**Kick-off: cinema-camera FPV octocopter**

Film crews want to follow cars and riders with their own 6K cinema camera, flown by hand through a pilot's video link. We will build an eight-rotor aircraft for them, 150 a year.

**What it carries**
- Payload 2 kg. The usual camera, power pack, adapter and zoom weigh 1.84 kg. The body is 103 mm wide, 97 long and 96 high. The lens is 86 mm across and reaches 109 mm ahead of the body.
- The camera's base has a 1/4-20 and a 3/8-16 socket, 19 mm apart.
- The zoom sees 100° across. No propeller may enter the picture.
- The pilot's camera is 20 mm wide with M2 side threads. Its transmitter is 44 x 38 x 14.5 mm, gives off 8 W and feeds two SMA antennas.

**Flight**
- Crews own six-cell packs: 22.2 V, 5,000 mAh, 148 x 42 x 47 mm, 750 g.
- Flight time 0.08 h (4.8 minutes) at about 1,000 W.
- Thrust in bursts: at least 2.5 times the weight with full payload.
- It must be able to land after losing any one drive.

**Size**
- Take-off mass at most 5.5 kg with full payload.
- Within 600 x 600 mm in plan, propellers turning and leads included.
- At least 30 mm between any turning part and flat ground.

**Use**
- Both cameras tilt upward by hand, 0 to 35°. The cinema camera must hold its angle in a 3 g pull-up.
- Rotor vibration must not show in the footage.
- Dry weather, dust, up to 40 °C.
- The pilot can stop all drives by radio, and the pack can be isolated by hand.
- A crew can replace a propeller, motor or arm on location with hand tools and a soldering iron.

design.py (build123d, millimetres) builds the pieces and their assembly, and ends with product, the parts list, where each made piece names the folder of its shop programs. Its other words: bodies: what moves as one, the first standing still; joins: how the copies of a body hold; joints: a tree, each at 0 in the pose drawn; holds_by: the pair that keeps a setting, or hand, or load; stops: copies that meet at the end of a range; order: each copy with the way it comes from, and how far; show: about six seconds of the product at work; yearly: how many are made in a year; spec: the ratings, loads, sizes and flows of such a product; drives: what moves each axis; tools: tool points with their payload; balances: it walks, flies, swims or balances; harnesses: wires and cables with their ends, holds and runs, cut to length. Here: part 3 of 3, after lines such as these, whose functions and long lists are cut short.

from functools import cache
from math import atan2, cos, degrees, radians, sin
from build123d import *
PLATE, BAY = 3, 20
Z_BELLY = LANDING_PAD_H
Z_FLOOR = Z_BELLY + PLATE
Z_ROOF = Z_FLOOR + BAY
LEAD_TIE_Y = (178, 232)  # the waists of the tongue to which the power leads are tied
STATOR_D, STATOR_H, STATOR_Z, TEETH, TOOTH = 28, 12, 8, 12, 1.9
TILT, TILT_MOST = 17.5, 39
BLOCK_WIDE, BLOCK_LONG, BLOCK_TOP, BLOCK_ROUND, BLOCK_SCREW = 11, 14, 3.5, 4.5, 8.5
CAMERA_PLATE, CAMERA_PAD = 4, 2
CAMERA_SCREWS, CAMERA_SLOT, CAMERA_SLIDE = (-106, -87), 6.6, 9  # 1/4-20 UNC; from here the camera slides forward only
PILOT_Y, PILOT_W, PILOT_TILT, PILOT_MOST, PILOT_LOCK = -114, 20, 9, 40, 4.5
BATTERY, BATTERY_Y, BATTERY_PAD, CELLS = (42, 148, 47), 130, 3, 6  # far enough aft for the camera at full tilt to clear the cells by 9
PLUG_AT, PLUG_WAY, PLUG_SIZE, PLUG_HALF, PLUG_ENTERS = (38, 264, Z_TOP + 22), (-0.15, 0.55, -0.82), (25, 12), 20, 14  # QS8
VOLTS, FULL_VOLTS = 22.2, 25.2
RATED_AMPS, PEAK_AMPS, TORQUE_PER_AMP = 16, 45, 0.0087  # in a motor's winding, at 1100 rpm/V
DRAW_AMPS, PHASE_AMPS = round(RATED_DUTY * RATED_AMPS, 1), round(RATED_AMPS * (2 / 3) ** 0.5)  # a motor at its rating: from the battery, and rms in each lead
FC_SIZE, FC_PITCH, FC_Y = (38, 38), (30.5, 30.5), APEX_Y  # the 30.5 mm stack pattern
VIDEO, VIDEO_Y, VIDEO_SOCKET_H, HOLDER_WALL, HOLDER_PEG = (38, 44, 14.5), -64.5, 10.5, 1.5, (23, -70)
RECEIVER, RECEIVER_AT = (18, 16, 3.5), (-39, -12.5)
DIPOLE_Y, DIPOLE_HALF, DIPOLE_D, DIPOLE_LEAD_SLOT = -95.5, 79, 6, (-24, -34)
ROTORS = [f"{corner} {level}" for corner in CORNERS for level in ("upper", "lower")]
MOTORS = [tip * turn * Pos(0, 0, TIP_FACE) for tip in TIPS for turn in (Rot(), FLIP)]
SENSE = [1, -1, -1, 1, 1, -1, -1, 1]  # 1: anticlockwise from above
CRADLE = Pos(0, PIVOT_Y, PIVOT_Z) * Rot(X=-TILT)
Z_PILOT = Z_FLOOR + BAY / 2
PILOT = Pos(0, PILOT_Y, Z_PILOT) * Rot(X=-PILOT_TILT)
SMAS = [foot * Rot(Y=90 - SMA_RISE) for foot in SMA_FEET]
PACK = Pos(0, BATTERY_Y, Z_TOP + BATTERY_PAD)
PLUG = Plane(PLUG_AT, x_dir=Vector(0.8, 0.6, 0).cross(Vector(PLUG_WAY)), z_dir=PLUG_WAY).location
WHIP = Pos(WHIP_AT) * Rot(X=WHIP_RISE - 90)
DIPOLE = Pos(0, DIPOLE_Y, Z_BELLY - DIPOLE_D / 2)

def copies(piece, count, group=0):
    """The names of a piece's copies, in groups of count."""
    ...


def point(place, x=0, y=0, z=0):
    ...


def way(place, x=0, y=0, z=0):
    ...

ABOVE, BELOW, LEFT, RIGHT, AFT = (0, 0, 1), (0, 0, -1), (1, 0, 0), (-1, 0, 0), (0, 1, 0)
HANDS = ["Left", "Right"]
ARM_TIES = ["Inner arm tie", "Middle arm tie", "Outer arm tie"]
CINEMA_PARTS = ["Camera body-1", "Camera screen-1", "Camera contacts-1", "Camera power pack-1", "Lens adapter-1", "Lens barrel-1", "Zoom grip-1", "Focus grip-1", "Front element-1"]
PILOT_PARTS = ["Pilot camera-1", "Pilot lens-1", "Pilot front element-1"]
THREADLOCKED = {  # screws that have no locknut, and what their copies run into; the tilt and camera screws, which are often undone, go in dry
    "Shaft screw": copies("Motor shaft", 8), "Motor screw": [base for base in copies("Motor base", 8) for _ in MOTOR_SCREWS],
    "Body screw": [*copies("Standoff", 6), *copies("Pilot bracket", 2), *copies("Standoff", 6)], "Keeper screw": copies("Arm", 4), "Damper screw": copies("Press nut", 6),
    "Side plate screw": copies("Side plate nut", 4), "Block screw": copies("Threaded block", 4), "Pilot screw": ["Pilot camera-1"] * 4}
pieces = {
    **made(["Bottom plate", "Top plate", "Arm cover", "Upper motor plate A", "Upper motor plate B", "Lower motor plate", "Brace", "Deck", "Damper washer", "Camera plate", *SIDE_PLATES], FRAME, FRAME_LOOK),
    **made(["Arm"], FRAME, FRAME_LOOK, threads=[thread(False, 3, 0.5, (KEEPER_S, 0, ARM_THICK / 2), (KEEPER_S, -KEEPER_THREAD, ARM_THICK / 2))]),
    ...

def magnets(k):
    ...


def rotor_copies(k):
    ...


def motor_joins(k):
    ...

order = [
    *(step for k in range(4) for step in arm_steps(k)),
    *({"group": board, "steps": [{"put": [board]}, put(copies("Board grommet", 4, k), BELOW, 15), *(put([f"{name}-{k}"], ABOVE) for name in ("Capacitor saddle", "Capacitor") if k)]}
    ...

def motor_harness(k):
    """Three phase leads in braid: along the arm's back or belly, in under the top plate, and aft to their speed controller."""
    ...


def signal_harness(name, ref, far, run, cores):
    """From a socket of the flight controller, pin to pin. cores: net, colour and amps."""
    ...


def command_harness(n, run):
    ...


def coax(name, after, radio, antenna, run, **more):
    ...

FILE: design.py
# Front upper, front lower, rear upper, rear lower: points on the arm (s, aside, h), points in the bay, and the five free lengths
MOTOR_ROUTES = [([(61, 3, 35), (58, 8.5, 24), (52, 11.5, 16.5), (42, 13.5, 16)], [(27, -39, 31.5), (17, -22, 31.5), (17, 22, 31.5)], (14, 65, 32, 135, 26)),
                ([(75, 8.5, 24), (62, 10, 12), (42, 13.5, 9.5)], [(26, -37, 25.5), (23, -20, 30), (23, 10, 31), (27.5, 38, 31)], (14, 58, 19.5, 160, 27)),
                ([(61, 3, 35), (59, 8.2, 23), (57, 12, 13)], [(39, 49, 24.5), (29, 64, 24.5), (26, 80, 26), (21, 92, 31.5)], (14, 65, 32, 105, 25)),
                ([(75, 8.5, 20), (65, 12, 6)], [(39, 49, 18.5), (29, 64, 18.5), (28, 86, 19), (27.5, 108, 30)], (14, 58, 19.5, 125, 27))]
VIDEO_BACK, RECEIVER_TOP = VIDEO_Y + VIDEO[1] / 2, Z_FLOOR + RECEIVER[2]

# Rails. VBAT: the battery, 22.2 V (25.2 full), through the QS8 to both speed controllers, and by their command leads to the flight controller.
#   40 A in a hover; 68 A with all drives at their rating, which the wires' amps state; 240 A for seconds, where the speed controllers limit it (120 A each).
#   That lifts three times the weight, and in 10 s warms the AWG8 pair by 40 K and the AWG10 pairs by 25 K.
#   +9V, 1.2 A: the flight controller's first step-down, of which video unit and pilot camera take 0.9. +4V7, 0.1 A: its second, or USB, for the receiver. +3V3: on each board.
# Motors: the four front ones on speed controller 1, the four rear ones on 2 (J1 to J4, 40 V 100 A transistors); they are commutated by back-EMF and braked electrically.
# Sensors: gyro, accelerometer and battery volts on the flight controller; amps and rpm by the command leads. The cinema camera has its own pack.
# Guards: 1 A fuses feed the command leads. As on all such aircraft, nothing may cut the motors' supply in flight: the pack has no fuse or cut-out,
#   the flight controller warns of low volts, and the pack is charged off the aircraft, by a balance lead that is not drawn
# Stop: the radio's arming switch, or loss of the link, cuts all eight drives; the QS8 isolates.
harnesses = [
    *(motor_harness(k) for k in range(8)),
    {"name": "Battery leads", "after": "Battery-1",
     "ends": {"plus": {"on": "Battery-1", "by": "lead", "at": point(PACK, 16.5, 69.5, BATTERY[2]), "out": ABOVE},
              "minus": {"on": "Battery-1", "by": "lead", "at": point(PACK, -14, BATTERY[1] / 2, BATTERY[2] - 4), "out": (0.15, 0.92, 0.36)},
              "socket": {"on": "Power plug-1", "drawn": "Battery socket-1", "by": "QS8 2", "at": point(PLUG), "out": way(PLUG, z=-1), "row": way(PLUG, x=1)}},
     "runs": [["plus", 119, [18, 201, 109], [22, 208, 119], [27, 219, 120], [34, 231, 111], [39, 242, 96], [40, 254, 76], "socket"],
              ["minus", 110, [-8, 226, 91], [7, 242, 93], [26, 250, 88], [37, 256, 73], "socket"]],
     "wires": [["BAT+", "plus.1", "socket.1", "AWG8 silicone red", 8 * DRAW_AMPS], ["GND", "minus.1", "socket.2", "AWG8 silicone black", 8 * DRAW_AMPS]]},
    {"name": "Power leads", "after": "Outer arm tie-4",
     "ends": {**{f"esc{n}": {"board": f"Speed controller-{n}", "ref": "J5", "out": (0, 0.8, 0.6)} for n in (1, 2)},
              "plug": {"on": "Battery socket-1", "drawn": "Power plug-1", "by": "QS8 2", "at": point(PLUG, z=2 * PLUG_HALF), "out": way(PLUG, z=1), "row": way(PLUG, x=1), "after": "Power plug-1"}},
     "holds": {name: {"tie": "Top plate-1", "at": [0, y, Z_ROOF - 6.6], "along": AFT, "after": "@lid"} for name, y in zip(("fork", "tail"), LEAD_TIE_Y)},
     "runs": [["esc1", 110, [10, 98, 28], [12, 120, 28], [9, 152, 29], "fork"], ["esc2", 31, [-3, 164, 26], "fork"], ["fork", LEAD_TIE_Y[1] - LEAD_TIE_Y[0], "tail"],
              {"via": ["tail", 0, [-2, 256, 26.5], [-3.5, 277, 19], [1.5, 289, 16], [14, 294.5, 14.5], [26, 292, 18], "plug"], "dressed": True}],
     "wires": [[net, f"esc{n}.{pin}", f"plug.{pin}", f"AWG10 silicone {colour}", 4 * DRAW_AMPS] for n in (1, 2) for pin, net, colour in ((1, "BAT+", "red"), (2, "GND", "black"))]},
    command_harness(1, [24, [3, 13, 31]]),
    command_harness(2, [100, [-9.5, 16, 31], [-9.5, 45, 28], [-8.5, 64, 30], [-2, 78, 31]]),
    signal_harness("Video lead", "J3", {"on": "Video unit-1", "by": "JST GH 6", "at": [0, VIDEO_BACK, Z_FLOOR + VIDEO_SOCKET_H], "out": AFT, "row": RIGHT}, [18, [0, -31, 31]],
                   [("+9V", "red", 0.9), ("GND", "black", 0.9), ("TX3", "white", 0.01), ("RX3", "grey", 0.01), ("GND", "brown", 0.01), ("RX1", "yellow", 0.01)]),
    signal_harness("Receiver lead", "J4", {"on": "Receiver-1", "by": "solder", "at": [RECEIVER_AT[0] - 6, FC_Y, RECEIVER_TOP], "out": (0.7, 0, 0.7), "row": (0, -1, 0), "pitch": 2}, [26],
                   [("+4V7", "red", 0.1), ("GND", "black", 0.1), ("TX2", "white", 0.01), ("RX2", "yellow", 0.01)]),
    {"name": "Pilot camera cable", "after": "Video unit-1",
     "ends": {"camera": {"on": "Pilot camera-1", "by": "lead", "at": point(PILOT, 4, 12, 5.5), "out": way(PILOT, y=1)},
              "video": {"on": "Video unit-1", "by": "lead", "at": [0, VIDEO_Y - 7, Z_PILOT - 1], "out": (0, -1, 0)}},
     "runs": [["camera", 33, "video"]], "cables": [{"kind": "flexible camera cable", "d": 1.6, "from": "camera", "to": "video", "amps": 0.3}]},
    *(coax(f"{hand} video antenna lead", "@guard 2", {"on": "Video unit-1", "at": [side * 7.5, VIDEO_BACK, Z_FLOOR + 4], "out": AFT, "exit": (side, 0, 0)},
           {"on": f"SMA jack-{k + 1}", "at": point(SMAS[k], z=-7.5), "out": way(SMAS[k], z=-1)}, [71, [side * 18, -39, 19], [side * 25, -26, 18], [side * 27, -11, 17], [side * 36, -2, 17]])
      for k, (hand, side) in enumerate(zip(HANDS, (1, -1)))),
    coax("T antenna lead", "Nose holder-1", {"on": "Receiver-1", "at": [RECEIVER_AT[0] + 6, RECEIVER_AT[1] - 5.5, RECEIVER_TOP], "out": ABOVE, "exit": (0.6, -0.8, 0)},
         {"on": "T antenna-1", "at": point(DIPOLE, -5, DIPOLE_D / 2), "out": AFT}, [50, [*DIPOLE_LEAD_SLOT, Z_BELLY + PLATE / 2], "tape", 36],
         holds={"tape": {"by": "tape", "on": "Bottom plate-1", "at": [-17, -60, Z_BELLY - 0.7], "along": (0.4, -0.9, 0)}}),
    coax("Whip antenna lead", "@guard 2", {"on": "Receiver-1", "at": [RECEIVER_AT[0] + 6, RECEIVER_AT[1] + 5.5, RECEIVER_TOP], "out": ABOVE, "exit": (0.6, 0.8, 0)},
         {"on": "Whip antenna-1", "at": point(WHIP, z=-14), "out": way(WHIP, z=-1)}, [129, [-23, 8, 21], [-26, 35, 24], [-28, 62, 31], [-31, 84, 34]]),
]

product = {
    "name": "Cinema-camera FPV octocopter",
    "yearly": 150,
    "pieces": pieces,
    "bodies": {
        "airframe": ["Bottom plate-1"],
        **{f"{name} rotor": rotor_copies(k) for k, name in enumerate(ROTORS)},
        "camera cradle": ["Camera plate-1", "Camera pad-1", "Camera strap-1", "Camera buckle-1", *CINEMA_PARTS, "Reducing bush-1", *copies("Camera washer", 2), *copies("Camera screw", 2),
                          *(name for piece in ("Threaded block", "Block screw", "Tilt washer", "Tilt screw") for name in copies(piece, 4))],
        "pilot camera": [*PILOT_PARTS, *copies("Pilot screw", 4)],
    },
    "joins": [
        *(join for k in range(8) for join in motor_joins(k)),
        *([name, "Top plate-1", "press"] for name in copies("Press nut", 6)),
        *([f"Capacitor-{n}", f"Speed controller-{n}", "solder"] for n in (1, 2)),
        *([f"Capacitor saddle-{n}", f"{name}-{n}", "glue"] for n in (1, 2) for name in ("Capacitor", "Speed controller")),
        *([f"Arm cover-{n}", f"Arm-{n}", "glue"] for n in range(1, 5)), ["Battery stop-1", "Top plate-1", "glue"],
        *([f"{tie}-{k + 1}", f"Arm-{k + 1}", "tie"] for tie in ARM_TIES for k in range(4)),
        *([f"Brace tie-{n}", f"Brace-{n}", "tie"] for n in (1, 2)), ["Antenna tie-1", "T antenna-1", "tie"], ["Antenna tie-1", "Bottom plate-1", "tie"],
        ["Whip antenna-1", "Whip holder-1", "glue"],
        # Removable threadlocker
        *([f"{screw}-{n}", tapped, "glue"] for screw, holes in THREADLOCKED.items() for n, tapped in enumerate(holes, 1)),
        # The straps are drawn through their buckles and close by hook and loop
        *([name, held, "tie"] for name in copies("Battery strap", 2) for held in ("Battery-1", "Top plate-1")), ["Camera strap-1", "Camera body-1", "tie"],
        # Double-sided tape
        ["Battery pad-1", "Top plate-1", "glue"], ["Camera pad-1", "Camera plate-1", "glue"], ["Receiver-1", "Bottom plate-1", "glue"], ["Video unit-1", "Bottom plate-1", "glue"],
        *([name, "Bottom plate-1", "glue"] for pad in ("Landing pad", "Thermal pad") for name in copies(pad, 4)),
        # The QS8 holds by its sprung contacts, and a hand pulls it apart
        ["Power plug-1", "Battery socket-1", "press"],
    ],
    "joints": [
        *({"name": name, "type": "hinge", "on": "airframe", "moves": f"{name} rotor", "at": point(motor, z=STATOR_Z + STATOR_H / 2), "axis": [0, 0, sense]} for name, motor, sense in zip(ROTORS, MOTORS, SENSE)),
        # Moved into the rear plates' slots, the pivot screws also raise the camera; that setting is not a joint here
        {"name": "camera tilt", "type": "hinge", "on": "airframe", "moves": "camera cradle", "at": point(CRADLE), "axis": RIGHT, "range": [-TILT, TILT_MOST - TILT],
         "holds_by": ["Tilt washer-1", "Front left side plate-1"]},
        {"name": "pilot tilt", "type": "hinge", "on": "airframe", "moves": "pilot camera", "at": point(PILOT), "axis": RIGHT, "range": [-PILOT_TILT, PILOT_MOST - PILOT_TILT],
         "holds_by": ["Pilot screw-3", "Pilot bracket-1"]},
    ],
    "stops": [*({"joint": "camera tilt", "at": end - TILT, "between": ["Tilt screw-1", "Front left side plate-1"]} for end in (0, TILT_MOST)),
              *({"joint": "pilot tilt", "at": end - PILOT_TILT, "between": ["Pilot screw-3", "Pilot bracket-1"]} for end in (0, PILOT_MOST))],
    # The speed, 18,000 rpm, is that of the peak torque.
    "drives": [{"joint": name, "by": [f"Stator stack-{k + 1}", magnets(k)[0]], "rated": round(RATED_AMPS * TORQUE_PER_AMP, 2), "peak": round(PEAK_AMPS * TORQUE_PER_AMP, 2), "speed": 108000}
               for k, name in enumerate(ROTORS)],
    "tools": [{"on": "Camera plate-1", "at": point(CRADLE, 0, CAMERA_SCREWS[0], BLOCK_TOP + CAMERA_PLATE), "payload_kg": 2}],
    # As set here, the centre of mass lies 6 ahead of the rotors' centre; the battery slides 15 aft from its stop, which leaves about 4.
    "balances": True,
    "harnesses": harnesses,
    "order": order,
    "show": [{"move": {"camera tilt": -TILT, "pilot tilt": -PILOT_TILT}, "seconds": 0.8}, {"move": {"camera tilt": 17, "pilot tilt": 23}, "seconds": 1.2},
             {"move": {"camera tilt": 0, "pilot tilt": 0}, "seconds": 0.8}, {"move": {name: 1440 for name in ROTORS}, "seconds": 3.5, "steady": True}],
    "spec": {"grams": 4800, "volts": VOLTS, "watts": 1000, "run_hours": 0.08, "mates": [["Camera body-1", "1/4-20"], ["Motor shaft-1", "M5"], ["Flight controller-1", "holes 30.5"]]},
}
